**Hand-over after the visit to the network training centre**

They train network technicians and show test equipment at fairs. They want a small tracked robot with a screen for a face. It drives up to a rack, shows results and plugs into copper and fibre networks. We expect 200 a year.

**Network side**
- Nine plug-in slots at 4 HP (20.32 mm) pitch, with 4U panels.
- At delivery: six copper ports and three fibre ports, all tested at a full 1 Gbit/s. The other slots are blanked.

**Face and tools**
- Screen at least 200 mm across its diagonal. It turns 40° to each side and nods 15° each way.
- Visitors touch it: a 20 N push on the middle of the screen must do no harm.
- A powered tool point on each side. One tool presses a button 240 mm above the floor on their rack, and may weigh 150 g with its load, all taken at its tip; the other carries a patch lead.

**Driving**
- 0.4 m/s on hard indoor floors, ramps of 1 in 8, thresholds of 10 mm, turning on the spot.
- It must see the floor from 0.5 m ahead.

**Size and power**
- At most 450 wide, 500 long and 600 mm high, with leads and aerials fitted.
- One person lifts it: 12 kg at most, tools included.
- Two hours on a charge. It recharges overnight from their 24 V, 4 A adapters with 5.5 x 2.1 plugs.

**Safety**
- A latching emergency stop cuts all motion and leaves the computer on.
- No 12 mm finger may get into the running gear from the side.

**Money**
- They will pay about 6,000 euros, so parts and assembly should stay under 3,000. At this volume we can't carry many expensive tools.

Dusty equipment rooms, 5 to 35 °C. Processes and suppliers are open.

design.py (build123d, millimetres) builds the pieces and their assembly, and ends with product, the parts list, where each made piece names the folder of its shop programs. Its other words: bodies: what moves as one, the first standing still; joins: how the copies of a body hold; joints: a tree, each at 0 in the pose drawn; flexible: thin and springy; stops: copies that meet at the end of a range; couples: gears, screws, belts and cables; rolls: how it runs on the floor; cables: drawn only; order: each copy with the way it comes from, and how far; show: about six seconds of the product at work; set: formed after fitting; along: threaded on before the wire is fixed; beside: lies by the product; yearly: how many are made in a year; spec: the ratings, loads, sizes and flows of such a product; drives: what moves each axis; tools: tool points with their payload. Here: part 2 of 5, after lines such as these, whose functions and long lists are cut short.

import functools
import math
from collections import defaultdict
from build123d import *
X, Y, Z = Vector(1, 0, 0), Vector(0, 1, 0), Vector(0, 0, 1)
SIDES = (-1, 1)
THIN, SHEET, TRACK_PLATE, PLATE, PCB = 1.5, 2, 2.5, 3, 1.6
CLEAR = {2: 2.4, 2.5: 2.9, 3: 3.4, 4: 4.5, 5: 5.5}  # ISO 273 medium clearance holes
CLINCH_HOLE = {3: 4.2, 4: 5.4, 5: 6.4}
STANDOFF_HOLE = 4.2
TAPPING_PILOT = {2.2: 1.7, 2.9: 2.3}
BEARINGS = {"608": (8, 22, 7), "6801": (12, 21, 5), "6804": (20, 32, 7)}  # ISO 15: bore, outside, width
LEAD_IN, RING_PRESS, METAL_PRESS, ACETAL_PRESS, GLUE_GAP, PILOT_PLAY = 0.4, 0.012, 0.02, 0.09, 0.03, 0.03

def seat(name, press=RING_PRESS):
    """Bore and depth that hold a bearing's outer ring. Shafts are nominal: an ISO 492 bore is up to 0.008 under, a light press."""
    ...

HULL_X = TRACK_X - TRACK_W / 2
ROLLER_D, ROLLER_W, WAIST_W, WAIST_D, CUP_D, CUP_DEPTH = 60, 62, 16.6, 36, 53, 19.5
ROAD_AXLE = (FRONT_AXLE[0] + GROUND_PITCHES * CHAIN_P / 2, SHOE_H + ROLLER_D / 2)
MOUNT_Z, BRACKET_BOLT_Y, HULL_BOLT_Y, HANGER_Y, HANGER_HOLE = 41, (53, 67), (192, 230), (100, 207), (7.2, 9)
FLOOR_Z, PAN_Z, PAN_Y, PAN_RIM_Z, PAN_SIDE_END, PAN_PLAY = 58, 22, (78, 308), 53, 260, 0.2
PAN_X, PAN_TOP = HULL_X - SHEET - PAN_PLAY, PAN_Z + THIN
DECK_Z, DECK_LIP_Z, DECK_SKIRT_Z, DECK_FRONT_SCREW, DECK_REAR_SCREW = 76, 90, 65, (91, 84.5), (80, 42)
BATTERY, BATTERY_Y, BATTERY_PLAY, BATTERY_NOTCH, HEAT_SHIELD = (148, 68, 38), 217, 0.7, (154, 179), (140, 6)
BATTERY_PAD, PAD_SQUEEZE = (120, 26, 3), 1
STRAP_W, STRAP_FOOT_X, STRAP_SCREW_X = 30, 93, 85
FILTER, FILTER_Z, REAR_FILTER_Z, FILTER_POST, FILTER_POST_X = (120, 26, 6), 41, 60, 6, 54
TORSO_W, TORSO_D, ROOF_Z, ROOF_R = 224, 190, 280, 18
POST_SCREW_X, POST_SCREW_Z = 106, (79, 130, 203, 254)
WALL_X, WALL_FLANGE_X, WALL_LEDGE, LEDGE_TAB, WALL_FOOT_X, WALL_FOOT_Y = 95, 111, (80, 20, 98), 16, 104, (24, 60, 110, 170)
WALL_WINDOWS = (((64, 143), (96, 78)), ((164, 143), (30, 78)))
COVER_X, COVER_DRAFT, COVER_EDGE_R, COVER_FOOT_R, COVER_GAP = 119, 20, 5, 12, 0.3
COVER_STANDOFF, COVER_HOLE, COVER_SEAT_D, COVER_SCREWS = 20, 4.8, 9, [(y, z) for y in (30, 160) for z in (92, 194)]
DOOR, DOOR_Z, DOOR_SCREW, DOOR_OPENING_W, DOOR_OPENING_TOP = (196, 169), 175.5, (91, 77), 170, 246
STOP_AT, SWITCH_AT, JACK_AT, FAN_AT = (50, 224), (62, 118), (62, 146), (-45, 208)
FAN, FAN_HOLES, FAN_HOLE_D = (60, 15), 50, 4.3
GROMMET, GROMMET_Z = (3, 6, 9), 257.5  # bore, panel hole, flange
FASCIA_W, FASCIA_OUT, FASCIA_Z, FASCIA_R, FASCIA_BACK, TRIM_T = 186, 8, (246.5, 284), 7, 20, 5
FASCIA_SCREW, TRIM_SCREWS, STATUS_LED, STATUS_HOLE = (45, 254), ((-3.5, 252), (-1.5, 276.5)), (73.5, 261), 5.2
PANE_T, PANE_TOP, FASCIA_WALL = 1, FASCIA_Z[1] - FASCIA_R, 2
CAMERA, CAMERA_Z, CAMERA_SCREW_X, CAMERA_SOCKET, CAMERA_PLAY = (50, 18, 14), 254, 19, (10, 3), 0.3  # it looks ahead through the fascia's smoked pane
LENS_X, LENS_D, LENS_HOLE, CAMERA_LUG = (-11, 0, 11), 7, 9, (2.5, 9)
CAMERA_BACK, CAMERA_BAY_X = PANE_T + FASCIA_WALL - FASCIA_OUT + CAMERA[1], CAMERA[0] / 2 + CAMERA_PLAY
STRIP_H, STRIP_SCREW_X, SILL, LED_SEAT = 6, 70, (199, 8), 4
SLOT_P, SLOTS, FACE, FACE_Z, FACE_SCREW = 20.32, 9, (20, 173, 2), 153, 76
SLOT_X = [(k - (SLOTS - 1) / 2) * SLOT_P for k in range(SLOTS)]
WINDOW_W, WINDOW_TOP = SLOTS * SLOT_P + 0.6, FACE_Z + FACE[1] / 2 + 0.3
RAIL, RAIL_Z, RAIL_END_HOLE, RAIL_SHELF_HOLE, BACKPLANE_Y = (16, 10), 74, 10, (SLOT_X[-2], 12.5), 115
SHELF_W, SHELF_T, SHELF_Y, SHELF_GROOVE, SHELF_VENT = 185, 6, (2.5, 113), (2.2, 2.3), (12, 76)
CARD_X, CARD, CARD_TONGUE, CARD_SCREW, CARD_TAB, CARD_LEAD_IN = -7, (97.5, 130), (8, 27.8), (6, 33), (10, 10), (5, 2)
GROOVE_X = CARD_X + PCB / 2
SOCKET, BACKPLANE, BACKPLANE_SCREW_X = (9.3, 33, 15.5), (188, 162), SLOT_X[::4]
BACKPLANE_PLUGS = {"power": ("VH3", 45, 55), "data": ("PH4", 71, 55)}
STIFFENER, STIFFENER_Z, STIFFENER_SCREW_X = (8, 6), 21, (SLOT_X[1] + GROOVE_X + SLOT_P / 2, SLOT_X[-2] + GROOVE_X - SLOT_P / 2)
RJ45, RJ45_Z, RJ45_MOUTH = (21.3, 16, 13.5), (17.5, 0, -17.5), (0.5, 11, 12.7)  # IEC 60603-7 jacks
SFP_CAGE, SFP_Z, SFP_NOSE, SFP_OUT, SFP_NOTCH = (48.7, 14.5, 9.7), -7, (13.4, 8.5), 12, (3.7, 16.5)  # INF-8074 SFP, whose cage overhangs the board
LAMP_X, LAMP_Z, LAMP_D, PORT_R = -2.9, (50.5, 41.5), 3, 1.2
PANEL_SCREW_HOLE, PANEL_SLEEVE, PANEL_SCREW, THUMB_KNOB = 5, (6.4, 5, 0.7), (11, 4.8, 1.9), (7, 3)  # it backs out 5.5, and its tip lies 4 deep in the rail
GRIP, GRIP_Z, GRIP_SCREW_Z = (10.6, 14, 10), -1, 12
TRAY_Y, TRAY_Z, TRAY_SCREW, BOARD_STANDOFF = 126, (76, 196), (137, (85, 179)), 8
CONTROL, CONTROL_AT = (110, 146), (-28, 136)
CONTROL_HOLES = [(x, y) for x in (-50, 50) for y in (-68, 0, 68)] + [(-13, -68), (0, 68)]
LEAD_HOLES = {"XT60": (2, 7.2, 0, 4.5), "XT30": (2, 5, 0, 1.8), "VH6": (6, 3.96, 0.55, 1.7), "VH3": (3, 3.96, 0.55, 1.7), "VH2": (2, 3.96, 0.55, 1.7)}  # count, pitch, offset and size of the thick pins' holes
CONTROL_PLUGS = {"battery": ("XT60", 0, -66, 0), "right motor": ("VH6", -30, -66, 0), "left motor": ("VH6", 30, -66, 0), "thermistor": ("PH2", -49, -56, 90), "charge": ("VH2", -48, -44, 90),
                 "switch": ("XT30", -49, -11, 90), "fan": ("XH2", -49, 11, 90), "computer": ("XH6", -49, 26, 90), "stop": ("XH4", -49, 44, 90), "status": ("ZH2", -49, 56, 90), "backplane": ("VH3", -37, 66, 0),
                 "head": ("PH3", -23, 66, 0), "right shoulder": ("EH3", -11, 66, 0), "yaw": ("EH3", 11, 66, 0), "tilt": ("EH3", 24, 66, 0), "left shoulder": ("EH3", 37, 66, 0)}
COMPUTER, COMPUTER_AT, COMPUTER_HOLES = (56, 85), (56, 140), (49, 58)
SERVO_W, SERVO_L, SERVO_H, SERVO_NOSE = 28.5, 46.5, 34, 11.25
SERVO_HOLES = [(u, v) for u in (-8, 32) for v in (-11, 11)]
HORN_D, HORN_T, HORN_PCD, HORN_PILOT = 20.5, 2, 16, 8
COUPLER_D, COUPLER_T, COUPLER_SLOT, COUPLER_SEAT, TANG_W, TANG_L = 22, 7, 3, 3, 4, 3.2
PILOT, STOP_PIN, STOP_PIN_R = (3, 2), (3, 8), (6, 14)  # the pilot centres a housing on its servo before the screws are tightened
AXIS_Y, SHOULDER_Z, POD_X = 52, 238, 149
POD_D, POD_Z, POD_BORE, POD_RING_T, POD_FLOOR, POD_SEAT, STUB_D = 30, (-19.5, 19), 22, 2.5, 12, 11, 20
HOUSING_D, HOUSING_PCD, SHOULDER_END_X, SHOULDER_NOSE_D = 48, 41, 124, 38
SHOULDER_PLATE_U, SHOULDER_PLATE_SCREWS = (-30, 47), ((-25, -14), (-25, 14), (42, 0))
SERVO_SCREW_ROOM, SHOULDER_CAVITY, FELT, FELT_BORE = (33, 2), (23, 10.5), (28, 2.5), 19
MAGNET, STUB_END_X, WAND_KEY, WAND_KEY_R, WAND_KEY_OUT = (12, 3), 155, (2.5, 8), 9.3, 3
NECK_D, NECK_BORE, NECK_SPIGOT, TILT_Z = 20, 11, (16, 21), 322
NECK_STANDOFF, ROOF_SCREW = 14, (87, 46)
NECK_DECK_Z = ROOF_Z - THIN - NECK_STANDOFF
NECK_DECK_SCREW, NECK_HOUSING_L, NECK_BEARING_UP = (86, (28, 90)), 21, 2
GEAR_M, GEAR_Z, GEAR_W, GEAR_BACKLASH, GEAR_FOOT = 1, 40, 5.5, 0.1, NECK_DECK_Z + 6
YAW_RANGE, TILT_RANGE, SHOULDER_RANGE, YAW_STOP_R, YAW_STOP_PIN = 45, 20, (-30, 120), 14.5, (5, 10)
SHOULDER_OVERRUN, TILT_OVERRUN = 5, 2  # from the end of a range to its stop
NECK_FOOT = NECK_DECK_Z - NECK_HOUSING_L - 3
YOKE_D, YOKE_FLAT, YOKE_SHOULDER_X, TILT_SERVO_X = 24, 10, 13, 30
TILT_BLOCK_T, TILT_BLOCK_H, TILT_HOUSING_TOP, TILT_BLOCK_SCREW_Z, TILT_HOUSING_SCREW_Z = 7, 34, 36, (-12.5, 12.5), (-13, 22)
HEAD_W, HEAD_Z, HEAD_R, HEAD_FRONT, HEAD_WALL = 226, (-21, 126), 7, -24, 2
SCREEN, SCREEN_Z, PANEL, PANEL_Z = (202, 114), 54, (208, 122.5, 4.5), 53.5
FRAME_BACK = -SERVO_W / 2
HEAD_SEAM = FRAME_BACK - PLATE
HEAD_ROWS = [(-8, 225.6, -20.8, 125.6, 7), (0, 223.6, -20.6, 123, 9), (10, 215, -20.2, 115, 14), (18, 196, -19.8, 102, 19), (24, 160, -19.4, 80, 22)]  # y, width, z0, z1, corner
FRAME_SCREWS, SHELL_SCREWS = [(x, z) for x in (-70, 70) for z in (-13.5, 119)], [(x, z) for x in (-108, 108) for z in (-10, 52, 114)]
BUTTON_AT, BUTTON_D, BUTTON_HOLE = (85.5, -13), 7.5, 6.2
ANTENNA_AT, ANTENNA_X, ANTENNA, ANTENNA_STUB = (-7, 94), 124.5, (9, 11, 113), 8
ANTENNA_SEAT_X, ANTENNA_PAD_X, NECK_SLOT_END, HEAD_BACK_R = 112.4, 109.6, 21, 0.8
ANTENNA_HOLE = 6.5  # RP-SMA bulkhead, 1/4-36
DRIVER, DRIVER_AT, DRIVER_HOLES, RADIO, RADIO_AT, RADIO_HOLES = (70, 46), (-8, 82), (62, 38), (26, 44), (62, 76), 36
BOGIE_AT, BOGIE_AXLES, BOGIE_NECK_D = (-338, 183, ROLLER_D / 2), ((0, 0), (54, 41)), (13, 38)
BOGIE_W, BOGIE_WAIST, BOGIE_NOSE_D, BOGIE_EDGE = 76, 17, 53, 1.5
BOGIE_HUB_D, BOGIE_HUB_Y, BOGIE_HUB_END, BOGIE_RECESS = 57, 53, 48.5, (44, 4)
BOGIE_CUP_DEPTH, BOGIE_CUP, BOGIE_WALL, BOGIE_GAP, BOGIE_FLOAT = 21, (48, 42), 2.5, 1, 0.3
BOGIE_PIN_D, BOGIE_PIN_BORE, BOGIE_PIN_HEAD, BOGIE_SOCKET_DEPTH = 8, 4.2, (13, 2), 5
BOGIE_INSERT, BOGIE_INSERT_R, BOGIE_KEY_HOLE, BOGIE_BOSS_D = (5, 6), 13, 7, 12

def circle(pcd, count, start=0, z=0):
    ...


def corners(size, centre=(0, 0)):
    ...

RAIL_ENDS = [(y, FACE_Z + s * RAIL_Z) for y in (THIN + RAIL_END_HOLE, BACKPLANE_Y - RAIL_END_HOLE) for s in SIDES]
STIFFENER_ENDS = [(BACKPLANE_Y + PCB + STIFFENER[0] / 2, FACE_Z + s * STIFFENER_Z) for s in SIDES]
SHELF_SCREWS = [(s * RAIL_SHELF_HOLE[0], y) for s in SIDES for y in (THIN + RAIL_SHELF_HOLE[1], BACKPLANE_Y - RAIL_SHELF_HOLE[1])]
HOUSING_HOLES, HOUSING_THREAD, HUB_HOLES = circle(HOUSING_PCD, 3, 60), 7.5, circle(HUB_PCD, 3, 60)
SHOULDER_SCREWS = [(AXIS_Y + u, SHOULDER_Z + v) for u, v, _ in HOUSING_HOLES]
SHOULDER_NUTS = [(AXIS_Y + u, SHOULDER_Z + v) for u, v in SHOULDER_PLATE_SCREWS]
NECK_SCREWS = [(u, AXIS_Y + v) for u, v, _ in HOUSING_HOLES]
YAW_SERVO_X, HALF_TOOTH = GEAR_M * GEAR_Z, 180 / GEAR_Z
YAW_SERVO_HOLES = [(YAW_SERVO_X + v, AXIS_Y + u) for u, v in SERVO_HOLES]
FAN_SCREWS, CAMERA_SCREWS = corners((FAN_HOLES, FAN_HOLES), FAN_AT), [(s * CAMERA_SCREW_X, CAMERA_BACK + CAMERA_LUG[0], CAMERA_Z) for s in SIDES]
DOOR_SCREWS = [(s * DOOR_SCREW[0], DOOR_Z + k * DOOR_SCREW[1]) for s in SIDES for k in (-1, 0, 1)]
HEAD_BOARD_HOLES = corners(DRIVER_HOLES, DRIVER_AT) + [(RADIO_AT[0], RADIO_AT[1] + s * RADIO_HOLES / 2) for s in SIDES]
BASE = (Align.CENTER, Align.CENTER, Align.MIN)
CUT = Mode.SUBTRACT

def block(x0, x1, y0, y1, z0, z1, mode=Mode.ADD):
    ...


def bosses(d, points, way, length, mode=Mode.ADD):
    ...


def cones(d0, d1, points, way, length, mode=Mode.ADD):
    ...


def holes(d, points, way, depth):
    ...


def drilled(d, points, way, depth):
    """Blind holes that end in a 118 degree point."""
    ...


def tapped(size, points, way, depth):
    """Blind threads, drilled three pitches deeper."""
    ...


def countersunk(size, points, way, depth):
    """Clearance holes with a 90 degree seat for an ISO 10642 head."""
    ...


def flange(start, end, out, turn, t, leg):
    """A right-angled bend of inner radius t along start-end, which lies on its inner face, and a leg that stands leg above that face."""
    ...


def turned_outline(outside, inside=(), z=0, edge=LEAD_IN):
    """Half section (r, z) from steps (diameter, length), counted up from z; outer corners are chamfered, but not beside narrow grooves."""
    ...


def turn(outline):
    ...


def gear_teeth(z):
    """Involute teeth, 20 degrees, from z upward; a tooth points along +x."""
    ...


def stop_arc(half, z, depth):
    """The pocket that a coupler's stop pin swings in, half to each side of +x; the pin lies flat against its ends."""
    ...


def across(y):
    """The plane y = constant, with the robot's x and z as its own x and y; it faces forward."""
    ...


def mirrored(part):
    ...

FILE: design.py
def air_slots(y, z, high):
    """An air inlet in the upright sheet before y, with holes for the posts of the filter at z."""
    with BuildSketch(across(y)) as slots:
        with Locations((0, z + 1)):
            with GridLocations(9, 0, 11, 1):
                SlotOverall(high, 6, rotation=90)
        with Locations(*[(s * FILTER_POST_X, z) for s in SIDES]):
            Circle(STANDOFF_HOLE / 2)
    extrude(slots.sketch, amount=THIN, mode=CUT)


@functools.cache
def make_base_pan():
    """It goes up between the floor's flanges until its front meets the floor."""
    top, side, (y0, y1) = PAN_TOP, PAN_X - 2 * THIN, (PAN_Y[0] + 2 * THIN, PAN_Y[1] - 2 * THIN)
    with BuildPart() as pan:
        block(-side, side, y0, y1, PAN_Z, top)
        flange((2 - side, y0, top), (side - 2, y0, top), -Y, Z, THIN, FLOOR_Z - SHEET - top)
        flange((2 - side, y1, top), (side - 2, y1, top), Y, Z, THIN, PAN_RIM_Z - top)
        for s in SIDES:
            flange((s * side, y0 + 2, top), (s * side, PAN_SIDE_END, top), X * s, Z, THIN, PAN_RIM_Z - top)
            holes(CLEAR[5], [(s * side, y, MOUNT_Z) for y in HULL_BOLT_Y], X * s, 2 * THIN)
            holes(CLINCH_HOLE[4], [(s * side, y, MOUNT_Z) for y in HANGER_Y], X * s, 2 * THIN)
            holes(9, [(s * side, *ROAD_AXLE)], X * s, 2 * THIN)
            holes(CLINCH_HOLE[4], [(s * STRAP_SCREW_X, BATTERY_Y, PAN_Z)], Z, THIN)
            holes(CLINCH_HOLE[3], [(s * DECK_REAR_SCREW[0], y1, DECK_REAR_SCREW[1])], Y, 2 * THIN)
        air_slots(PAN_Y[0] + THIN, FILTER_Z, 18)
    return pan.part


@functools.cache
def make_air_filter():
    with BuildPart() as pad:
        Box(*FILTER, align=BASE)
        holes(5, [(s * FILTER_POST_X, 0, 0) for s in SIDES], Z, FILTER[2])
    return pad.part


@functools.cache
def make_filter_frame():
    """It squeezes the filter by a quarter."""
    with BuildPart() as frame:
        with BuildSketch():
            RectangleRounded(*FILTER[:2], 3)
            with GridLocations(33, 0, 3, 1):
                RectangleRounded(30, 18, 2, mode=CUT)
        extrude(amount=THIN)
        holes(CLEAR[3], [(s * FILTER_POST_X, 0, 0) for s in SIDES], Z, THIN)
    return frame.part


@functools.cache
def make_battery_pad():
    with BuildPart() as pad:
        Box(*BATTERY_PAD, align=BASE)
    return pad.part


STRAP_H = BATTERY[2] + BATTERY_PAD[2] - PAD_SQUEEZE


@functools.cache
def make_battery_strap():
    """z = 0 is the pan's floor, under the battery's middle. Its rear leg shields the cells from the motors."""
    high, w = STRAP_H, STRAP_W / 2
    end, reach = [size / 2 + BATTERY_PLAY - THIN for size in BATTERY[:2]]
    with BuildPart() as strap:
        block(-end, end, -w, w, high, high + THIN)
        block(-w, w, -reach, reach, high, high + THIN)
        for s in SIDES:
            flange((-w, s * reach, high), (w, s * reach, high), Y * s, -Z, THIN, 14)
            flange((s * end, -w, high), (s * end, w, high), X * s, -Z, THIN, high - 2 * THIN)
            leg = end + 2 * THIN
            flange((s * leg, -w, 2 * THIN), (s * leg, w, 2 * THIN), -Z, X * s, THIN, STRAP_FOOT_X - leg)
            holes(CLEAR[4], [(s * STRAP_SCREW_X, 0, 0)], Z, THIN)
        block(-HEAT_SHIELD[0] / 2, HEAT_SHIELD[0] / 2, reach + THIN, reach + 2 * THIN, HEAT_SHIELD[1], high - HEAT_SHIELD[1])
    return strap.part


@functools.cache
def make_rear_deck():
    """The fan draws air through its skirt, over motors and battery."""
    under, side = DECK_Z - THIN, HULL_X - 1 - 2 * THIN
    y0, y1 = TORSO_D + 2 * THIN, PAN_Y[1] - THIN
    with BuildPart() as deck:
        block(-side, side, y0, y1, under, DECK_Z)
        flange((-DOOR[0] / 2, y0, DECK_Z), (DOOR[0] / 2, y0, DECK_Z), -Y, Z, THIN, DECK_LIP_Z - DECK_Z)
        flange((1.5 - side, y1, under), (side - 1.5, y1, under), Y, -Z, THIN, under - PAN_Z - 4)
        for s in SIDES:
            flange((s * side, y0, under), (s * side, y1 - 1.5, under), X * s, -Z, THIN, under - DECK_SKIRT_Z)
            holes(CLEAR[3], [(s * DECK_FRONT_SCREW[0], TORSO_D, DECK_FRONT_SCREW[1]), (s * DECK_REAR_SCREW[0], PAN_Y[1], DECK_REAR_SCREW[1])], Y, THIN)
        air_slots(PAN_Y[1] + THIN, REAR_FILTER_Z, 14)
    return deck.part


# Torso pieces
@functools.cache
def make_right_wall():
    inner, outer = WALL_X, WALL_X + THIN
    y0, y1, z0, z1 = 3 * THIN, TORSO_D - 3 * THIN, FLOOR_Z + 2 * THIN, NECK_DECK_Z - 2 * THIN
    ledge_x, ledge_y0, ledge_y1 = WALL_LEDGE
    with BuildPart() as wall:
        block(inner, outer, y0, y1, z0, z1)
        for y, out in ((y0, -Y), (y1, Y)):
            flange((outer, y, z0 + 1.5), (outer, y, z1), out, X, THIN, WALL_FLANGE_X - outer)
        flange((outer, y0 + 1.5, z0), (outer, y1 - 1.5, z0), -Z, X, THIN, WALL_FLANGE_X - outer)
        for y in (ledge_y0, ledge_y1 - LEDGE_TAB):
            flange((inner, y, z1), (inner, y + LEDGE_TAB, z1), Z, -X, THIN, inner - ledge_x)
        holes(CLINCH_HOLE[3], [(POST_SCREW_X, THIN, z) for z in POST_SCREW_Z] + [(POST_SCREW_X, y1 + THIN, z) for z in POST_SCREW_Z[::3]], Y, THIN)
        holes(CLINCH_HOLE[4], [(WALL_FOOT_X, y, FLOOR_Z) for y in WALL_FOOT_Y], Z, THIN)
        with BuildSketch(Plane.YZ.offset(inner)):
            for centre, size in WALL_WINDOWS:
                with Locations(centre):
                    RectangleRounded(*size, 10)
            with Locations((AXIS_Y + SERVO_L / 2 - SERVO_NOSE, SHOULDER_Z)):  # the servo and the heads of its housing's screws pass through
                RectangleRounded(SERVO_L + 2, SERVO_W + 2, 2)
            with Locations(*SHOULDER_SCREWS):
                Circle(3.5)
        extrude(amount=THIN, mode=CUT)
        holes(CLINCH_HOLE[3], [(NECK_DECK_SCREW[0], y, NECK_DECK_Z) for y in NECK_DECK_SCREW[1]], -Z, THIN)
        for d, points in ((CLEAR[4], RAIL_ENDS), (STANDOFF_HOLE, COVER_SCREWS), (CLINCH_HOLE[3], SHOULDER_NUTS), (CLEAR[3], STIFFENER_ENDS + [(TRAY_SCREW[0], z) for z in TRAY_SCREW[1]])):
            holes(d, [(inner, *p) for p in points], X, THIN)
    return wall.part


@functools.cache
def make_left_wall():
    return mirrored(make_right_wall())


@functools.cache
def make_torso_shell():
    """Front posts, roof and back in one wrap."""
    with BuildPart() as shell:
        with BuildSketch(Plane.YZ) as section:
            for less, mode in ((0, Mode.ADD), (THIN, CUT)):
                with Locations((TORSO_D / 2, ROOF_Z - less)):
                    RectangleRounded(TORSO_D - 2 * less, ROOF_Z, ROOF_R - less, align=(Align.CENTER, Align.MAX), mode=mode)
            Rectangle(TORSO_D, FLOOR_Z, align=Align.MIN, mode=CUT)
            Rectangle(TORSO_D, FLOOR_Z, align=(Align.MIN, Align.MAX), mode=CUT)
        extrude(amount=TORSO_W / 2, both=True)
        back = TORSO_D - THIN
        block(-WINDOW_W / 2, WINDOW_W / 2, 0, THIN, FLOOR_Z, WINDOW_TOP, CUT)
        with BuildSketch(across(TORSO_D)):  # open down to the floor, so that both boards come out and no cable crosses an edge
            with Locations((0, DOOR_OPENING_TOP)):
                RectangleRounded(DOOR_OPENING_W, DOOR_OPENING_TOP, 6, align=(Align.CENTER, Align.MAX))
        extrude(amount=THIN, mode=CUT)
        holes(NECK_D + 2, [(0, AXIS_Y, ROOF_Z)], -Z, THIN)
        for s in SIDES:
            holes(CLEAR[3], [(s * POST_SCREW_X, 0, z) for z in POST_SCREW_Z] + [(s * POST_SCREW_X, back, z) for z in POST_SCREW_Z[::3]], Y, THIN)
            holes(CLEAR[2], [(s * FASCIA_SCREW[0], 0, FASCIA_SCREW[1])], Y, THIN)
            holes(CLEAR[3], [(s * STRIP_SCREW_X, 0, FASCIA_Z[0] - STRIP_H / 2)], Y, THIN)
            holes(CLEAR[3], [(s * ROOF_SCREW[0], ROOF_SCREW[1], ROOF_Z)], -Z, THIN)
        holes(CLINCH_HOLE[3], [(x, back, z) for x, z in DOOR_SCREWS + [(s * DECK_FRONT_SCREW[0], DECK_FRONT_SCREW[1]) for s in SIDES]], Y, THIN)
        holes(GROMMET[1], [(STATUS_LED[0], 0, GROMMET_Z)], Y, THIN)
        with BuildSketch(across(THIN)):  # the camera and its lugs reach through
            with Locations((0, CAMERA_Z)):
                RectangleRounded(2 * (CAMERA_BAY_X + CAMERA_LUG[0] + 1), CAMERA[2] + 1, 1)
        extrude(amount=THIN, mode=CUT)
    return shell.part


def cover_body(less, below=0):
    """The side cover's outside, or with less its inside; it may run on below the rim."""
    slope = math.radians(COVER_DRAFT)
    inset, rim = less / math.cos(slope) - below * math.tan(slope), TORSO_W / 2 + COVER_GAP - below
    floor = WALL_X + COVER_STANDOFF - less
    with BuildPart() as body:
        with BuildSketch(Plane.YZ.offset(rim)) as outline:
            with Locations((TORSO_D / 2, (FLOOR_Z + ROOF_Z) / 2)):
                Rectangle(TORSO_D - 1 - 2 * inset, ROOF_Z - FLOOR_Z - 1 - 2 * inset)
            fillet(outline.vertices().group_by(Axis.Y)[-1], ROOF_R - 0.5 - inset)
            fillet(outline.vertices().group_by(Axis.Y)[0], COVER_FOOT_R - inset)
        extrude(amount=COVER_X - less - rim, taper=COVER_DRAFT)
        fillet(body.faces().sort_by(Axis.X)[-1].edges(), COVER_EDGE_R - less)
        d = 10 + 2 * less * math.tan(math.radians(22.5))
        cones(d, d + 20, [(floor, *p) for p in COVER_SCREWS], X, 10, CUT)  # dimples for the screws
    return body.part


@functools.cache
def make_right_cover():
    with BuildPart() as cover:
        add(cover_body(0))
        add(cover_body(SHEET, 1), mode=CUT)
        holes(COVER_HOLE, [(TORSO_W / 2, *p) for p in COVER_SCREWS], X, 10)
        holes(SHOULDER_NOSE_D + 1, [(TORSO_W / 2, AXIS_Y, SHOULDER_Z)], X, 10)
    return cover.part


@functools.cache
def make_left_cover():
    return mirrored(make_right_cover())


COVER_SEAT = turned_outline([(COVER_SEAT_D, COVER_STANDOFF - THIN - SHEET)], [(STANDOFF_HOLE + 0.2, COVER_STANDOFF - THIN - SHEET)])


@functools.cache
def make_cover_seat():
    """The side cover lies on it; the standoff inside it runs on through the cover and takes the screw's force."""
    with BuildPart() as sleeve:
        turn(COVER_SEAT)
    return sleeve.part


def fascia_section(proud):
    """Adds to a sketch on the side plane the fascia's outline, which hugs the shell's corner."""
    z0, z1 = FASCIA_Z
    r, front = FASCIA_R + proud, -FASCIA_OUT - proud
    with Locations((front + r, z1 + proud - r)):
        Circle(r)
    Polygon((front, z0), (FASCIA_BACK, z0), (FASCIA_BACK, z1 + proud), (front + r, z1 + proud), (front, z1 + proud - r), align=None)
    with Locations((0, ROOF_Z)):
        RectangleRounded(TORSO_D, ROOF_Z, ROOF_R, align=(Align.MIN, Align.MAX), mode=CUT)


@functools.cache
def make_fascia():
    """The camera slides up between two lugs. Each lens has a hole of its own, so that the pane throws no light from one into the next."""
    led, front, (lug_t, lug_w) = (STATUS_LED[0], -FASCIA_OUT, STATUS_LED[1]), PANE_T - FASCIA_OUT, CAMERA_LUG
    low, high = CAMERA_Z - CAMERA[2] / 2, CAMERA_Z + CAMERA[2] / 2
    with BuildPart() as fascia:
        with BuildSketch(Plane.YZ):
            fascia_section(0)
        extrude(amount=FASCIA_W / 2, both=True)
        with BuildSketch(Plane.YZ):
            with Locations((front + FASCIA_WALL, FASCIA_Z[1] - FASCIA_WALL)):
                RectangleRounded(60, 60, FASCIA_R - FASCIA_WALL, align=(Align.MIN, Align.MAX))
            with Locations((-FASCIA_OUT, FASCIA_Z[0] + FASCIA_WALL)):
                Rectangle(70, 40, align=(Align.MIN, Align.MAX), mode=CUT)
        extrude(amount=FASCIA_W / 2 - 7, both=True, mode=CUT)
        screws = [(s * FASCIA_SCREW[0], 0, FASCIA_SCREW[1]) for s in SIDES]
        bosses(6, screws, -Y, -front)
        holes(TAPPING_PILOT[2.2], screws, -Y, -front - 1.3)
        bosses(8, [led], Y, LED_SEAT)
        holes(STATUS_HOLE, [led], Y, LED_SEAT)
        for s in SIDES:
            holes(3.5, [(s * FASCIA_W / 2, *p) for p in TRIM_SCREWS], X * -s, 5.5)
            block(s * CAMERA_BAY_X, s * (CAMERA_BAY_X + lug_t), front, CAMERA_BACK + lug_t, low, high)
            block(s * (CAMERA_SCREW_X - lug_w / 2), s * CAMERA_BAY_X, CAMERA_BACK, CAMERA_BACK + lug_t, low, high)
        block(-CAMERA_BAY_X, CAMERA_BAY_X, front + FASCIA_WALL, 0, FASCIA_Z[0], high, CUT)
        holes(CLEAR[3], CAMERA_SCREWS, -Y, lug_t)
        holes(LENS_HOLE, [(x, front, CAMERA_Z) for x in LENS_X], Y, FASCIA_WALL)
        block(-FASCIA_W / 2, FASCIA_W / 2, -FASCIA_OUT, front, FASCIA_Z[0], PANE_TOP, CUT)
    return fascia.part


@functools.cache
def make_fascia_pane():
    """Smoked acrylic, which passes the camera's infrared and hides its lenses; it lies flush in the fascia's rebate."""
    with BuildPart() as pane:
        with BuildSketch(across(PANE_T - FASCIA_OUT)):
            with Locations((0, (FASCIA_Z[0] + PANE_TOP) / 2)):
                Rectangle(FASCIA_W - 0.6, PANE_TOP - FASCIA_Z[0] - 0.3)
            with Locations(STATUS_LED):
                Circle(STATUS_HOLE / 2, mode=CUT)
        extrude(amount=PANE_T)
    return pane.part


@functools.cache
def make_right_trim():
    with BuildPart() as trim:
        with BuildSketch(Plane.YZ.offset(FASCIA_W / 2)):
            fascia_section(0.5)
        extrude(amount=TRIM_T)
        countersunk(2.5, [(FASCIA_W / 2 + TRIM_T, *p) for p in TRIM_SCREWS], -X, TRIM_T)
    return trim.part


@functools.cache
def make_left_trim():
    return mirrored(make_right_trim())


BAR_THREAD = 5


@functools.cache
def make_fascia_strip():
    with BuildPart() as strip:
        Box(FASCIA_W + 2 * TRIM_T, STRIP_H, FASCIA_OUT, align=BASE)
        tapped(3, [(s * STRIP_SCREW_X, 0, 0) for s in SIDES], Z, BAR_THREAD)
    return strip.part


@functools.cache
def make_sill():
    with BuildPart() as sill:
        Box(SILL[0], SILL[1], SILL[1], align=BASE)
        tapped(3, [(s * STRIP_SCREW_X, 0, 0) for s in SIDES], Z, BAR_THREAD)
    return sill.part


@functools.cache
def make_rear_cover():
    with BuildPart() as door:
        with BuildSketch(across(TORSO_D + THIN)):
            with Locations((0, DOOR_Z)):
                RectangleRounded(*DOOR, 6)
            with Locations(*DOOR_SCREWS):
                Circle(CLEAR[3] / 2, mode=CUT)
            with Locations(STOP_AT):
                Circle(16.2 / 2, mode=CUT)  # IEC 60947-5-1 16 mm operator
            with Locations(JACK_AT):
                Circle(8.2 / 2, mode=CUT)
            with Locations(SWITCH_AT):
                Rectangle(19.2, 12.9, mode=CUT)
            with Locations(*FAN_SCREWS):
                Circle(CLEAR[4] / 2, mode=CUT)
            for z in range(-24, 25, 8):
                with Locations((FAN_AT[0], FAN_AT[1] + z)):
                    SlotOverall(2 * round(math.sqrt((FAN[0] / 2 - 2) ** 2 - z ** 2)), 5, mode=CUT)
        extrude(amount=THIN)
    return door.part


TRAY_STANDOFFS = {3: [(CONTROL_AT[0] - x, CONTROL_AT[1] + y) for x, y in CONTROL_HOLES], 2.5: corners(COMPUTER_HOLES, COMPUTER_AT)}


@functools.cache
def make_board_tray():
    half, back = WALL_X - 2 * THIN, TRAY_Y + THIN
    with BuildPart() as tray:
        block(-half, half, TRAY_Y, back, *TRAY_Z)
        for s in SIDES:
            flange((s * half, back, TRAY_Z[0]), (s * half, back, TRAY_Z[1]), X * s, Y, THIN, 16)
            holes(CLINCH_HOLE[3], [(s * half, TRAY_SCREW[0], z) for z in TRAY_SCREW[1]], X * s, 2 * THIN)
        with BuildSketch(across(back)):
            with Locations(CONTROL_AT):
                RectangleRounded(CONTROL[0] + 2, CONTROL[1] + 2, 4)
        extrude(amount=THIN)
        holes(STANDOFF_HOLE, [(x, TRAY_Y, z) for points in TRAY_STANDOFFS.values() for x, z in points], Y, THIN)
        with BuildSketch(across(back)):
            for at, size in ((CONTROL_AT, (84, 104)), (COMPUTER_AT, (34, 44))):
                with Locations(at):
                    RectangleRounded(*size, 8)
        extrude(amount=THIN, mode=CUT)
    return tray.part


# Card shelf pieces
RAIL_THREAD, RAIL_END_THREAD = 7, 8


@functools.cache
def make_rail():
    """y = 0 is the face for panels or backplane; the guide shelf lies under it."""
    with BuildPart() as rail:
        block(-WALL_X, WALL_X, 0, RAIL[0], -RAIL[1] / 2, RAIL[1] / 2)
        tapped(2.5, [(x, 0, FACE_SCREW - RAIL_Z) for x in SLOT_X], Y, RAIL_THREAD)
        for s in SIDES:
            tapped(4, [(s * WALL_X, RAIL_END_HOLE, 0)], X * -s, RAIL_END_THREAD)
            holes(3, [(s * RAIL_SHELF_HOLE[0], RAIL_SHELF_HOLE[1], -RAIL[1] / 2)], Z, RAIL[1])
    return rail.part


@functools.cache
def make_stiffener():
    """y = 0 lies on the backplane's back. It leads the push of the cards into the walls."""
    deep, high = STIFFENER
    with BuildPart() as bar:
        block(-WALL_X, WALL_X, 0, deep, -high / 2, high / 2)
        holes(2.5, [(x, 0, 0) for x in STIFFENER_SCREW_X], Y, deep)
        for s in SIDES:
            tapped(3, [(s * WALL_X, deep / 2, 0)], X * -s, RAIL_END_THREAD)
    return bar.part


SHELF_MID_Y, SHELF_FLARE = (THIN + BACKPLANE_Y) / 2, (1.2, 5)
SHELF_HALF_L = SHELF_MID_Y - SHELF_Y[0]
SHELF_VENT_X = [x + GROOVE_X + SLOT_P / 2 for x in SLOT_X]


@functools.cache
def make_guide_shelf():
    """z = 0 is the grooved face. It is the same from both ends, so it serves above and below."""
    (wide, deep), (flare, run), end = SHELF_GROOVE, SHELF_FLARE, SHELF_HALF_L
    with BuildPart() as shelf:
        block(-SHELF_W / 2, SHELF_W / 2, -end, end, -SHELF_T, 0)
        with BuildSketch():
            flank = [(wide / 2 + flare, -end), (wide / 2, run - end), (wide / 2, end - run), (wide / 2 + flare, end)]
            with Locations(*[(x + GROOVE_X, 0) for x in SLOT_X]):
                Polygon(*flank, *[(-x, -y) for x, y in flank], align=None)
        extrude(amount=-deep, mode=CUT)
        with BuildSketch():
            with Locations(*[(x, 0) for x in SHELF_VENT_X]):
                SlotOverall(*SHELF_VENT[::-1], rotation=90)
        extrude(amount=-SHELF_T, mode=CUT)
        countersunk(3, [(x, y - SHELF_MID_Y, 0) for x, y in SHELF_SCREWS], -Z, SHELF_T)
    return shelf.part

def faceplate(ports):
    """Milled from a 20 x 12 x 3 angle, whose short leg is left as two tabs for the board; y = 0 is its back."""
    (w, h, t), (tab_y, tab_h) = FACE, CARD_TAB
    with BuildPart() as face:
        block(-w / 2, w / 2, -t, 0, -h / 2, h / 2)
        for s in SIDES:
            block(-w / 2, CARD_X, 0, tab_y, s * CARD_SCREW[1] - tab_h / 2, s * CARD_SCREW[1] + tab_h / 2)
            holes(2.5, [(-w / 2, CARD_SCREW[0], s * CARD_SCREW[1])], X, CARD_X + w / 2)
        holes(PANEL_SCREW_HOLE, [(0, 0, s * FACE_SCREW) for s in SIDES], -Y, t)  # for the captive thumb screws, by which the card is pulled
        holes(LAMP_D, [(LAMP_X, 0, z) for z in LAMP_Z], -Y, t)
        with BuildSketch(across(0)):
            for x, z, wide, high in ports:
                with Locations((x, z)):
                    RectangleRounded(wide, high, PORT_R)
        extrude(amount=t, mode=CUT)
    return face.part


SFP_X = CARD_X + PCB + SFP_CAGE[2] / 2
ETHERNET_PORTS = [(RJ45_MOUTH[0], z, *RJ45_MOUTH[1:]) for z in RJ45_Z]
OPTICAL_PORTS = [(SFP_X, SFP_Z, SFP_CAGE[2] + 0.8, SFP_CAGE[1] + 0.8)]


@functools.cache
def make_ethernet_faceplate():
    return faceplate(ETHERNET_PORTS)


@functools.cache
def make_optical_faceplate():
    return faceplate(OPTICAL_PORTS)


@functools.cache
def make_blank_faceplate():
    with BuildPart() as face:
        with BuildSketch(across(0)):
            Rectangle(*FACE[:2])
            with Locations((0, FACE_SCREW), (0, -FACE_SCREW)):
                Circle(CLEAR[2.5] / 2, mode=CUT)
            with Locations((0, GRIP_SCREW_Z)):
                Circle(CLEAR[2] / 2, mode=CUT)
            with Locations((0, GRIP_Z)):
                RectangleRounded(GRIP[0] + 0.4, GRIP[1] + 0.4, 2.2, mode=CUT)
        extrude(amount=FACE[2])
    return face.part


@functools.cache
def make_grip():
    with BuildPart() as grip:
        with BuildSketch(across(0)):
            with Locations((0, GRIP_Z)):
                RectangleRounded(*GRIP[:2], 2)
        extrude(amount=FACE[2] + GRIP[2])
        fillet(grip.faces().sort_by(Axis.Y)[0].edges(), 1.5)
        block(-7, 7, 0, 2, GRIP_Z - GRIP[1] / 2 - 3, GRIP_SCREW_Z + 3)
        bosses(6, [(0, 0, GRIP_SCREW_Z)], Y, 6)
        holes(TAPPING_PILOT[2.2], [(0, 0, GRIP_SCREW_Z)], Y, 6)
        block(-3.3, 3.3, 2, -GRIP[2], GRIP_Z - 5, GRIP_Z + 5, CUT)
    return grip.part


CARD_EDGE = 0.3
CARD_OUTLINE = [(CARD_EDGE, -CARD[1] / 2), (CARD[0] - CARD_LEAD_IN[0], -CARD[1] / 2), (CARD[0], CARD_LEAD_IN[1] - CARD[1] / 2), (CARD[0], -CARD_TONGUE[1] / 2), (CARD[0] + CARD_TONGUE[0], -CARD_TONGUE[1] / 2)]
CARD_OUTLINE += [(x, -y) for x, y in CARD_OUTLINE[::-1]]
OPTICAL_OUTLINE = CARD_OUTLINE + [(x, SFP_Z + s * SFP_NOTCH[1] / 2) for x, s in ((CARD_EDGE, 1), (SFP_NOTCH[0], 1), (SFP_NOTCH[0], -1), (CARD_EDGE, -1))]
CARD_HOLES = [(CARD_SCREW[0], s * CARD_SCREW[1]) for s in SIDES]
RJ45_PEG, SFP_PEG = (11, 5.72, 3.25), (39.1, 4.8, 1.55)  # holes for the pegs of jack and socket
BACKPLANE_HOLES = [(x, s * FACE_SCREW) for x in BACKPLANE_SCREW_X for s in SIDES]
STIFFENER_HOLES = [(x, s * STIFFENER_Z) for x in STIFFENER_SCREW_X for s in SIDES]


def bare_board(outline, points, d, pegs=(), peg_d=0, plugs=()):
    with BuildPart() as board:
        with BuildSketch():
            Polygon(*outline, align=None)
            with Locations(*points):
                Circle(d / 2, mode=CUT)
        extrude(amount=PCB)
        if pegs:
            holes(peg_d, [(*p, 0) for p in pegs], Z, PCB)
        for kind, x, y, turned in plugs:
            if kind in LEAD_HOLES:
                count, pitch, aside, size = LEAD_HOLES[kind]
                holes(size, [(Pos(x, y) * Rot(0, 0, turned) * Pos((k - (count - 1) / 2) * pitch, aside)).position for k in range(count)], Z, PCB)
    return board.part


def oblong(size):
    a, b, c, d = corners(size)
    return [a, c, d, b]


@functools.cache
def make_ethernet_card():
    return bare_board(CARD_OUTLINE, CARD_HOLES, 2.7, [(RJ45_PEG[0], z + s * RJ45_PEG[1]) for z in RJ45_Z for s in SIDES], RJ45_PEG[2])


@functools.cache
def make_optical_card():
    return bare_board(OPTICAL_OUTLINE, CARD_HOLES, 2.7, [(SFP_PEG[0], SFP_Z + s * SFP_PEG[1]) for s in SIDES], SFP_PEG[2])


@functools.cache
def make_backplane():
    return bare_board(oblong(BACKPLANE), BACKPLANE_HOLES + STIFFENER_HOLES, 2.7, plugs=[(*plug, 180) for plug in BACKPLANE_PLUGS.values()])


@functools.cache
def make_control_board():
    return bare_board(oblong(CONTROL), CONTROL_HOLES, 3.2, plugs=CONTROL_PLUGS.values())


# Shoulder pieces: z runs outward along the axis, from the shoulder plate's outer face
WALL_OUT = WALL_X + THIN
SHOULDER_FOOT = WALL_OUT + THIN
SHOULDER_L = SHOULDER_END_X - SHOULDER_FOOT
SHOULDER_WEB = SHOULDER_L - SHOULDER_CAVITY[1] - 2 * BEARINGS["6801"][2] - FELT[1] - 0.5
SHOULDER_HOUSING = turned_outline([(HOUSING_D, 13), (SHOULDER_NOSE_D, SHOULDER_L - 13)],
                                  [SERVO_SCREW_ROOM, (SHOULDER_CAVITY[0], SHOULDER_CAVITY[1] - SERVO_SCREW_ROOM[1]), seat("6801"), (18, SHOULDER_WEB), (seat("6801", -GLUE_GAP)[0], BEARINGS["6801"][2] + 0.5), FELT])
SHOULDER_MIDDLE, SHOULDER_SWING = sum(SHOULDER_RANGE) / 2, (SHOULDER_RANGE[1] - SHOULDER_RANGE[0]) / 2 + SHOULDER_OVERRUN
SHOULDER_TAPS = [p for s in SIDES for p in circle(HOUSING_PCD, 3, 60 + s * SHOULDER_MIDDLE)]  # one set for each hand
TANG_END, STOP_DEPTH = HORN_T + COUPLER_T - TANG_L + 0.5, HORN_T + (COUPLER_T + STOP_PIN[0]) / 2 + 1  # from the servo's face
STUB_TIP = TANG_END - THIN
STUB_SHOULDER = SHOULDER_L - FELT[1] - 0.5
STUB_SEAT = POD_X - POD_SEAT - SHOULDER_FOOT
STUB = turned_outline([(PILOT[0] - 0.03, PILOT[1]), (12, SHOULDER_CAVITY[1] - 1.1 - STUB_TIP), (11.5, 1.1), (12, STUB_SHOULDER - SHOULDER_CAVITY[1]), (14.5, 0.5), (STUB_D, STUB_SEAT - STUB_SHOULDER - 0.5),
                       (11.97, STUB_END_X - POD_X + POD_SEAT)], z=STUB_TIP - PILOT[1])  # groove for a DIN 471 12 ring
STUB_FLAT = (5, POD_X - SHOULDER_FOOT - 4, POD_X - SHOULDER_FOOT + 4)
COUPLER = turned_outline([(COUPLER_D, COUPLER_T)], [(HORN_PILOT + 0.05, 2), (0, COUPLER_T - 2)])
POD = turned_outline([(POD_D, POD_Z[1] - POD_Z[0])], [(POD_BORE, -POD_Z[0] - POD_FLOOR), (0, 2 * POD_FLOOR - MAGNET[1]), (MAGNET[0] + 0.1, MAGNET[1]),
                                                    (POD_BORE, POD_Z[1] - POD_FLOOR - 2), (POD_BORE + 3, 2)], POD_Z[0], 0.7)
POD_RING = turned_outline([(POD_BORE + 2.95, 1.8), (POD_D, POD_RING_T)], [(POD_BORE, POD_RING_T + 1.8)], -1.8)
HORN_HOLES, HORN_COUNTERBORE, STOP_PIN_DEPTH = circle(HORN_PCD, 4, 45), 4.2, COUPLER_D / 2 - STOP_PIN_R[0]


@functools.cache
def make_shoulder_plate():
    """Servo and housing are screwed to it on the bench; it comes off the wall with both, from outside."""
    with BuildPart() as plate:
        with BuildSketch():
            with Locations((sum(SHOULDER_PLATE_U) / 2, 0)):
                RectangleRounded(SHOULDER_PLATE_U[1] - SHOULDER_PLATE_U[0], HOUSING_D, 5)
        extrude(amount=THIN)
        holes(HORN_D + 0.5, [(0, 0, 0)], Z, THIN)
        holes(CLEAR[2.5], [(*p, 0) for p in SERVO_HOLES], Z, THIN)
        holes(CLEAR[3], HOUSING_HOLES + [(*p, 0) for p in SHOULDER_PLATE_SCREWS], Z, THIN)
    return plate.part


@functools.cache
def make_shoulder_housing():
    with BuildPart() as housing:
        turn(SHOULDER_HOUSING)
        stop_arc(SHOULDER_SWING, 0, STOP_DEPTH - THIN)
        tapped(3, SHOULDER_TAPS, Z, HOUSING_THREAD)
    return housing.part


@functools.cache
def make_shoulder_stub():
    """Its pilot and tang stand in the coupler's bore and slot; the pod's set screw bears on the flat at +x."""
    with BuildPart() as stub:
        turn(STUB)
        for s in SIDES:
            block(-10, 10, s * TANG_W / 2, s * 10, STUB_TIP, STUB_TIP + TANG_L, CUT)
        block(STUB_FLAT[0], 10, -10, 10, *STUB_FLAT[1:], CUT)
    return stub.part


@functools.cache
def make_coupler():
    """The stop pin is pressed in from -y."""
    half = TANG_W / 2 + 0.03
    with BuildPart() as coupler:
        turn(COUPLER)
        with BuildSketch(Plane.YZ):
            flank = [(half, COUPLER_T - COUPLER_SLOT), (half, COUPLER_T - LEAD_IN), (half + LEAD_IN, COUPLER_T)]
            Polygon(*flank, *[(-y, z) for y, z in flank[::-1]], align=None)
        extrude(amount=COUPLER_D, both=True, mode=CUT)
        holes(PILOT[0], [(0, 0, 0)], Z, COUPLER_T)
        holes(CLEAR[2], HORN_HOLES, Z, COUPLER_T)
        holes(HORN_COUNTERBORE, [(x, y, COUPLER_SEAT) for x, y, _ in HORN_HOLES], Z, COUPLER_T)
        drilled(STOP_PIN[0] - 0.2, [(0, -COUPLER_D / 2, COUPLER_T / 2)], Y, STOP_PIN_DEPTH + 0.5)
        holes(STOP_PIN[0] - METAL_PRESS, [(0, -COUPLER_D / 2, COUPLER_T / 2)], Y, STOP_PIN_DEPTH)
    return coupler.part


POD_STUB_DEPTH, WAND_KEY_DEPTH = STUB_END_X + 1 - POD_X + POD_SEAT, WAND_KEY[1] - WAND_KEY_OUT


@functools.cache
def make_pod():
    """The stub enters from -x; the wand plugs in from above, down to the magnet, where a pin keys it."""
    with BuildPart() as pod:
        turn(POD)
        holes(STUB_D + 0.5, [(-POD_SEAT, 0, 0)], -X, POD_D)
        holes(12, [(-POD_SEAT, 0, 0)], X, POD_STUB_DEPTH)
        holes(4, [(0, 0, 0)], -Z, POD_FLOOR)
        drilled(WAND_KEY[0] - 0.2, [(WAND_KEY_R, 0, POD_FLOOR)], -Z, WAND_KEY_DEPTH + 0.5)
        holes(WAND_KEY[0] - METAL_PRESS, [(WAND_KEY_R, 0, POD_FLOOR)], -Z, WAND_KEY_DEPTH)
    return pod.part


@functools.cache
def make_pod_ring():
    with BuildPart() as ring:
        turn(POD_RING)
    return ring.part


@functools.cache
def make_felt_ring():
    with BuildPart() as ring:
        with BuildSketch():
            Circle(FELT[0] / 2)
            Circle(FELT_BORE / 2, mode=CUT)
        extrude(amount=FELT[1])
    return ring.part


# Neck pieces
NECK_SEAT_Z = NECK_DECK_Z + NECK_BEARING_UP
NECK_HOUSING = turned_outline([(HOUSING_D - 10, NECK_HOUSING_L - 11), (HOUSING_D, 11)],
                              [seat("6804"), (28, NECK_HOUSING_L + NECK_BEARING_UP - 2 * BEARINGS["6804"][2]), (seat("6804", -GLUE_GAP)[0], BEARINGS["6804"][2] - NECK_BEARING_UP)], -NECK_HOUSING_L)
GEAR_TIP_D = GEAR_M * (GEAR_Z + 2)
NECK_POST = turned_outline([(NECK_D, 1.7), (19, 1.3), (NECK_D, NECK_SEAT_Z - NECK_FOOT - 3), (23, GEAR_FOOT - NECK_SEAT_Z), (GEAR_TIP_D, GEAR_W),
                            (NECK_D, TILT_Z - YOKE_FLAT - GEAR_FOOT - GEAR_W), (NECK_SPIGOT[0] - 0.03, NECK_SPIGOT[1])],
                           [(NECK_BORE, TILT_Z - YOKE_FLAT + NECK_SPIGOT[1] - NECK_FOOT)], NECK_FOOT - TILT_Z)  # groove for a DIN 471 20 ring
NECK_FLAT = (NECK_SPIGOT[0] / 2 - 0.6, -4, 4)
YAW_GEAR_HUB = GEAR_FOOT - NECK_DECK_Z - HORN_T
YAW_GEAR = turned_outline([(HORN_D, YAW_GEAR_HUB), (GEAR_TIP_D, GEAR_W)], [(HORN_PILOT + 0.05, YAW_GEAR_HUB + GEAR_W)])
YOKE_TANG_END = TILT_SERVO_X - TANG_END
YOKE = turned_outline([(12, 5.5), (14.5, 3), (YOKE_D, 2 * YOKE_SHOULDER_X - 6), (14.5, 3), (12, YOKE_TANG_END - YOKE_SHOULDER_X), (PILOT[0] - 0.03, PILOT[1])], z=-YOKE_SHOULDER_X - 5.5)
YAW_STOP_ARC = (90 + HALF_TOOTH - YAW_RANGE - 5, 2 * YAW_RANGE + 10)


@functools.cache
def make_neck_deck():
    with BuildPart() as deck:
        with BuildSketch():
            with Locations((0, sum(WALL_LEDGE[1:]) / 2)):
                RectangleRounded(2 * WALL_X - 1, WALL_LEDGE[2] - WALL_LEDGE[1], 3)
            with Locations((-54, sum(WALL_LEDGE[1:]) / 2)):
                RectangleRounded(44, 56, 8, mode=CUT)
            with Locations((0, AXIS_Y)):
                Circle(BEARINGS["6804"][1] / 2 + 0.15, mode=CUT)
            with Locations((YAW_SERVO_X, AXIS_Y)):
                Circle(HORN_D / 2 + 0.25, mode=CUT)
            for r, wide in ((YAW_STOP_R, YAW_STOP_PIN[0] + 0.6), (HORN_D / 2 + 1, 3)):  # the stop pin's slot, open toward the horn
                SlotArc(Edge.make_circle(r, Plane((YAW_SERVO_X, AXIS_Y, 0)), YAW_STOP_ARC[0], sum(YAW_STOP_ARC)), wide, mode=CUT)
        extrude(amount=PLATE)
        holes(CLEAR[3], [(*p, 0) for p in NECK_SCREWS + [(s * NECK_DECK_SCREW[0], y) for s in SIDES for y in NECK_DECK_SCREW[1]]], Z, PLATE)
        holes(CLEAR[2.5], [(*p, 0) for p in YAW_SERVO_HOLES], Z, PLATE)
        holes(STANDOFF_HOLE, [(s * ROOF_SCREW[0], ROOF_SCREW[1], 0) for s in SIDES], Z, PLATE)
    return deck.part


@functools.cache
def make_neck_housing():
    with BuildPart() as housing:
        turn(NECK_HOUSING)
        tapped(3, HOUSING_HOLES, -Z, HOUSING_THREAD)
    return housing.part


@functools.cache
def make_neck_post():
    """z = 0 is the tilt axis; its gear is cut in one with it."""
    with BuildPart() as post:
        turn(NECK_POST)
        gear_teeth(GEAR_FOOT - TILT_Z)
        block(-10, 10, NECK_FLAT[0], 10, *NECK_FLAT[1:], CUT)
    return post.part


@functools.cache
def make_yaw_gear():
    with BuildPart() as gear:
        turn(YAW_GEAR)
        gear_teeth(YAW_GEAR_HUB)
        holes(CLEAR[2], HORN_HOLES, Z, YAW_GEAR_HUB + GEAR_W)
        holes(HORN_COUNTERBORE, [(x, y, YAW_GEAR_HUB + 1) for x, y, _ in HORN_HOLES], Z, GEAR_W)
        holes(YAW_STOP_PIN[0] - METAL_PRESS, [(0, YAW_STOP_R, YAW_GEAR_HUB)], Z, GEAR_W)
    return gear.part


@functools.cache
def make_tilt_yoke():
    """z is the tilt axis; the post enters from -y, the set screw from +x."""
    with BuildPart() as yoke:
        turn(YOKE)
        block(-YOKE_D, YOKE_D, -YOKE_D, -YOKE_FLAT, -YOKE_SHOULDER_X, YOKE_SHOULDER_X, CUT)
        holes(NECK_SPIGOT[0], [(0, -YOKE_D, 0)], Y, 2 * YOKE_D)
        holes(4, [(0, 0, 0)], X, YOKE_D)
        for s in SIDES:
            block(-10, 10, s * TANG_W / 2, s * 10, YOKE_TANG_END - TANG_L, YOKE_TANG_END, CUT)
    return yoke.part


TILT_HOUSING_T = TILT_SERVO_X - YOKE_SHOULDER_X
TILT_CAVITY, TILT_THROUGH, PILLOW_THREAD = (COUPLER_D + 1, HORN_T + COUPLER_T + 1), 18, 6


def pillow_block(thick, top, screws, side):
    """z = 0 is the face with the bearing's seat; x runs up the head, and the face at y = side lies on the head frame."""
    bore, deep = seat("6801")
    block(-TILT_BLOCK_H / 2, top, -SERVO_W / 2, SERVO_W / 2, 0, thick)
    holes(TILT_THROUGH, [(0, 0, 0)], Z, thick)
    holes(bore, [(0, 0, 0)], Z, deep)
    cones(bore + 2 * LEAD_IN, bore, [(0, 0, 0)], Z, LEAD_IN, CUT)
    tapped(3, [(x, side * SERVO_W / 2, thick / 2) for x in screws], Y * -side, PILLOW_THREAD)


@functools.cache
def make_tilt_block():
    with BuildPart() as bearing_block:
        pillow_block(TILT_BLOCK_T, TILT_BLOCK_H / 2, TILT_BLOCK_SCREW_Z, -1)
    return bearing_block.part


@functools.cache
def make_tilt_housing():
    with BuildPart() as housing:
        pillow_block(TILT_HOUSING_T, TILT_HOUSING_TOP, TILT_HOUSING_SCREW_Z, 1)
        holes(TILT_CAVITY[0], [(0, 0, TILT_HOUSING_T)], -Z, TILT_CAVITY[1])
        stop_arc(TILT_RANGE + TILT_OVERRUN, TILT_HOUSING_T, -STOP_DEPTH)
        holes(CLEAR[2.5], [(u, v, 0) for u, v in SERVO_HOLES], Z, TILT_HOUSING_T)
    return housing.part


# Head pieces, about the tilt axis
BLOCK_SCREWS = [(-YOKE_SHOULDER_X - TILT_BLOCK_T / 2, z) for z in TILT_BLOCK_SCREW_Z] + [(YOKE_SHOULDER_X + TILT_HOUSING_T / 2, z) for z in TILT_HOUSING_SCREW_Z]
HEAD_MID_Z, HEAD_H = sum(HEAD_Z) / 2, HEAD_Z[1] - HEAD_Z[0]


@functools.cache
def make_head_frame():
    with BuildPart() as frame:
        with BuildSketch(across(FRAME_BACK)):
            with Locations((0, HEAD_MID_Z)):
                RectangleRounded(156, HEAD_H - 6, 4)
            with Locations((0, -4)):
                RectangleRounded(NECK_D + 2, 30, 2, align=(Align.CENTER, Align.MAX), mode=CUT)
            for at, size in (((-48, 20), (42, 56)), ((54, 20), (30, 52)), (DRIVER_AT, (46, 50)), ((-59, 84), (20, 52)), ((41, 86), (18, 52)), ((0, 42), (34, 18))):
                with Locations(at):
                    RectangleRounded(*size, 5, mode=CUT)
        extrude(amount=PLATE)
        countersunk(3, [(x, HEAD_SEAM, z) for x, z in BLOCK_SCREWS], Y, PLATE)
        holes(CLEAR[2], [(x, HEAD_SEAM, z) for x, z in FRAME_SCREWS], Y, PLATE)
        holes(STANDOFF_HOLE, [(x, HEAD_SEAM, z) for x, z in HEAD_BOARD_HOLES], Y, PLATE)
    return frame.part


BEZEL_R, BEZEL_PILOT_DEPTH = 2, 5.4
BEZEL_POCKETS = ((PANEL_Z, (PANEL[0] + 0.6, PANEL[1] + 0.6), HEAD_SEAM - HEAD_FRONT - HEAD_WALL), (HEAD_Z[0], (NECK_D + 2, 14), 3.5))  # for the panel, and for the post as the head nods


@functools.cache
def make_bezel():
    deep = HEAD_SEAM - HEAD_FRONT
    with BuildPart() as bezel:
        with BuildSketch(across(HEAD_SEAM)):
            with Locations((0, HEAD_MID_Z)):
                RectangleRounded(HEAD_W, HEAD_H, HEAD_R)
        extrude(amount=deep)
        fillet(bezel.faces().sort_by(Axis.Y)[0].edges(), BEZEL_R)
        with BuildSketch(across(HEAD_SEAM)):
            with Locations((0, SCREEN_Z)):
                RectangleRounded(*SCREEN, BEZEL_R)
        extrude(amount=deep, mode=CUT)
        for z, size, depth in BEZEL_POCKETS:
            with BuildSketch(across(HEAD_SEAM)):
                with Locations((0, z)):
                    RectangleRounded(*size, BEZEL_R)
            extrude(amount=depth, mode=CUT)
        drilled(TAPPING_PILOT[2.2], [(x, HEAD_SEAM, z) for x, z in FRAME_SCREWS + SHELL_SCREWS], -Y, BEZEL_PILOT_DEPTH)
        holes(BUTTON_HOLE, [(BUTTON_AT[0], HEAD_FRONT, BUTTON_AT[1])], Y, deep)
    return bezel.part


def head_body(less):
    """The rear shell's outside, or with less its inside."""
    with BuildPart() as body:
        sections = []
        for k, (y, wide, z0, z1, r) in enumerate([(HEAD_SEAM, HEAD_W, *HEAD_Z, HEAD_R), *HEAD_ROWS]):
            with BuildSketch(across(y - less * (k / len(HEAD_ROWS)) ** 2), mode=Mode.PRIVATE) as section:
                with Locations((0, (z0 + z1) / 2)):
                    RectangleRounded(wide - 2 * less, z1 - z0 - 2 * less, r - less)
            sections.append(section.sketch)
        loft(sections[:2], ruled=True)
        loft(sections[1:])
        fillet(body.faces().sort_by(Axis.Y)[-1].edges(), HEAD_BACK_R)
    return body.part


def head_room():
    """The shell's hollow, between its screw posts and antenna pads."""
    back = HEAD_ROWS[-1][0]
    with BuildPart() as room:
        add(head_body(HEAD_WALL))
        cones(8, 9.6, [(x, HEAD_SEAM, z) for x, z in SHELL_SCREWS], Y, back - HEAD_SEAM, CUT)
        for s in SIDES:
            with BuildSketch(across(ANTENNA_AT[0] - 6)):
                with Locations((s * (ANTENNA_PAD_X + 5), ANTENNA_AT[1])):
                    Rectangle(10, 13)
            extrude(amount=-back, taper=-0.6, mode=CUT)
    return room.part


def neck_slot():
    """The post swings in this."""
    with BuildPart() as slot:
        with BuildSketch(Plane.XY.offset(HEAD_Z[0] - 1)) as outline:
            half = NECK_D / 2 + 1
            Polygon((-half - 0.6, HEAD_SEAM), (half + 0.6, HEAD_SEAM), (half, NECK_SLOT_END), (-half, NECK_SLOT_END), align=None)
            fillet(outline.vertices().group_by(Axis.Y)[-1], half - 2)
        extrude(amount=8)
    return slot.part


def shell_openings():
    """Vents and screw wells, which open to the back."""
    back = HEAD_ROWS[-1][0]
    with BuildPart() as openings:
        cones(4.8, 6.2, [(x, HEAD_SEAM + 3, z) for x, z in SHELL_SCREWS], Y, back - HEAD_SEAM)
        bosses(CLEAR[2], [(x, HEAD_SEAM, z) for x, z in SHELL_SCREWS], Y, 3)
        with BuildSketch(across(back + 1)):
            with Locations((0, 56)):
                with GridLocations(8, 0, 13, 1):
                    SlotOverall(26, 3, rotation=90)
        extrude(amount=HEAD_WALL + 1)
    return openings.part


def antenna_flats():
    """Seats for the antennas, which run out toward the back."""
    with BuildPart() as flats:
        for s in SIDES:
            with BuildSketch(Plane.YZ.offset(s * ANTENNA_SEAT_X)):
                with Locations((ANTENNA_AT[0] + 20, ANTENNA_AT[1])):
                    SlotCenterToCenter(40, 10)
            extrude(amount=s * 3)
    return flats.part


@functools.cache
def make_head_shell():
    with BuildPart() as shell:
        add(head_body(0))
        for hollow in (head_room(), neck_slot(), shell_openings(), antenna_flats()):
            add(hollow, mode=CUT)
        for s in SIDES:
            holes(ANTENNA_HOLE, [(s * ANTENNA_SEAT_X, *ANTENNA_AT)], X * -s, ANTENNA_SEAT_X - ANTENNA_PAD_X + 0.3)
    return shell.part


# Pieces that lie by the robot
BOGIE_DRUM_W, BOGIE_CUP_X = (BOGIE_W - BOGIE_WAIST) / 2, BOGIE_W / 2 - BOGIE_CUP_DEPTH
BOGIE_WHEEL, BOGIE_ROLLER = [turned_outline([(ROLLER_D, BOGIE_DRUM_W), (neck, BOGIE_WAIST - BOGIE_FLOAT)],
                                            [(CUP_D, BOGIE_CUP_DEPTH), (BOGIE_PIN_D, BOGIE_DRUM_W - BOGIE_CUP_DEPTH + BOGIE_WAIST - BOGIE_FLOAT)], -BOGIE_W / 2, 0.8) for neck in BOGIE_NECK_D]
BOGIE_PIN_END = -BOGIE_CUP_X - BOGIE_PIN_HEAD[1]
BOGIE_PIN_L = BOGIE_WAIST / 2 + BOGIE_SOCKET_DEPTH - BOGIE_PIN_END
BOGIE_PIN = turned_outline([BOGIE_PIN_HEAD, (BOGIE_PIN_D - 0.1, BOGIE_PIN_L - BOGIE_PIN_HEAD[1])], [(BOGIE_PIN_BORE, BOGIE_PIN_L)], BOGIE_PIN_END, 0.3)
BOGIE_HUB_AT, BOGIE_SEAT_X = (BOGIE_HUB_Y, (BOGIE_HUB_D - ROLLER_D) / 2), BOGIE_HUB_END - BOGIE_RECESS[1]
BOGIE_INSERT_AT = Vector(BOGIE_SEAT_X - POD_SEAT, *BOGIE_HUB_AT) + Y * BOGIE_INSERT_R


@functools.cache
def make_bogie_roller():
    """The lead lies over its neck, between its drum and the carrier's."""
    with BuildPart() as roller:
        turn(BOGIE_ROLLER)
    return roller.part


@functools.cache
def make_bogie_wheel():
    """The lead hangs down behind its slim neck, which keeps it in the waist."""
    with BuildPart() as wheel:
        turn(BOGIE_WHEEL)
    return wheel.part


@functools.cache
def make_bogie_pin():
    with BuildPart() as pin:
        turn(BOGIE_PIN)
    return pin.part
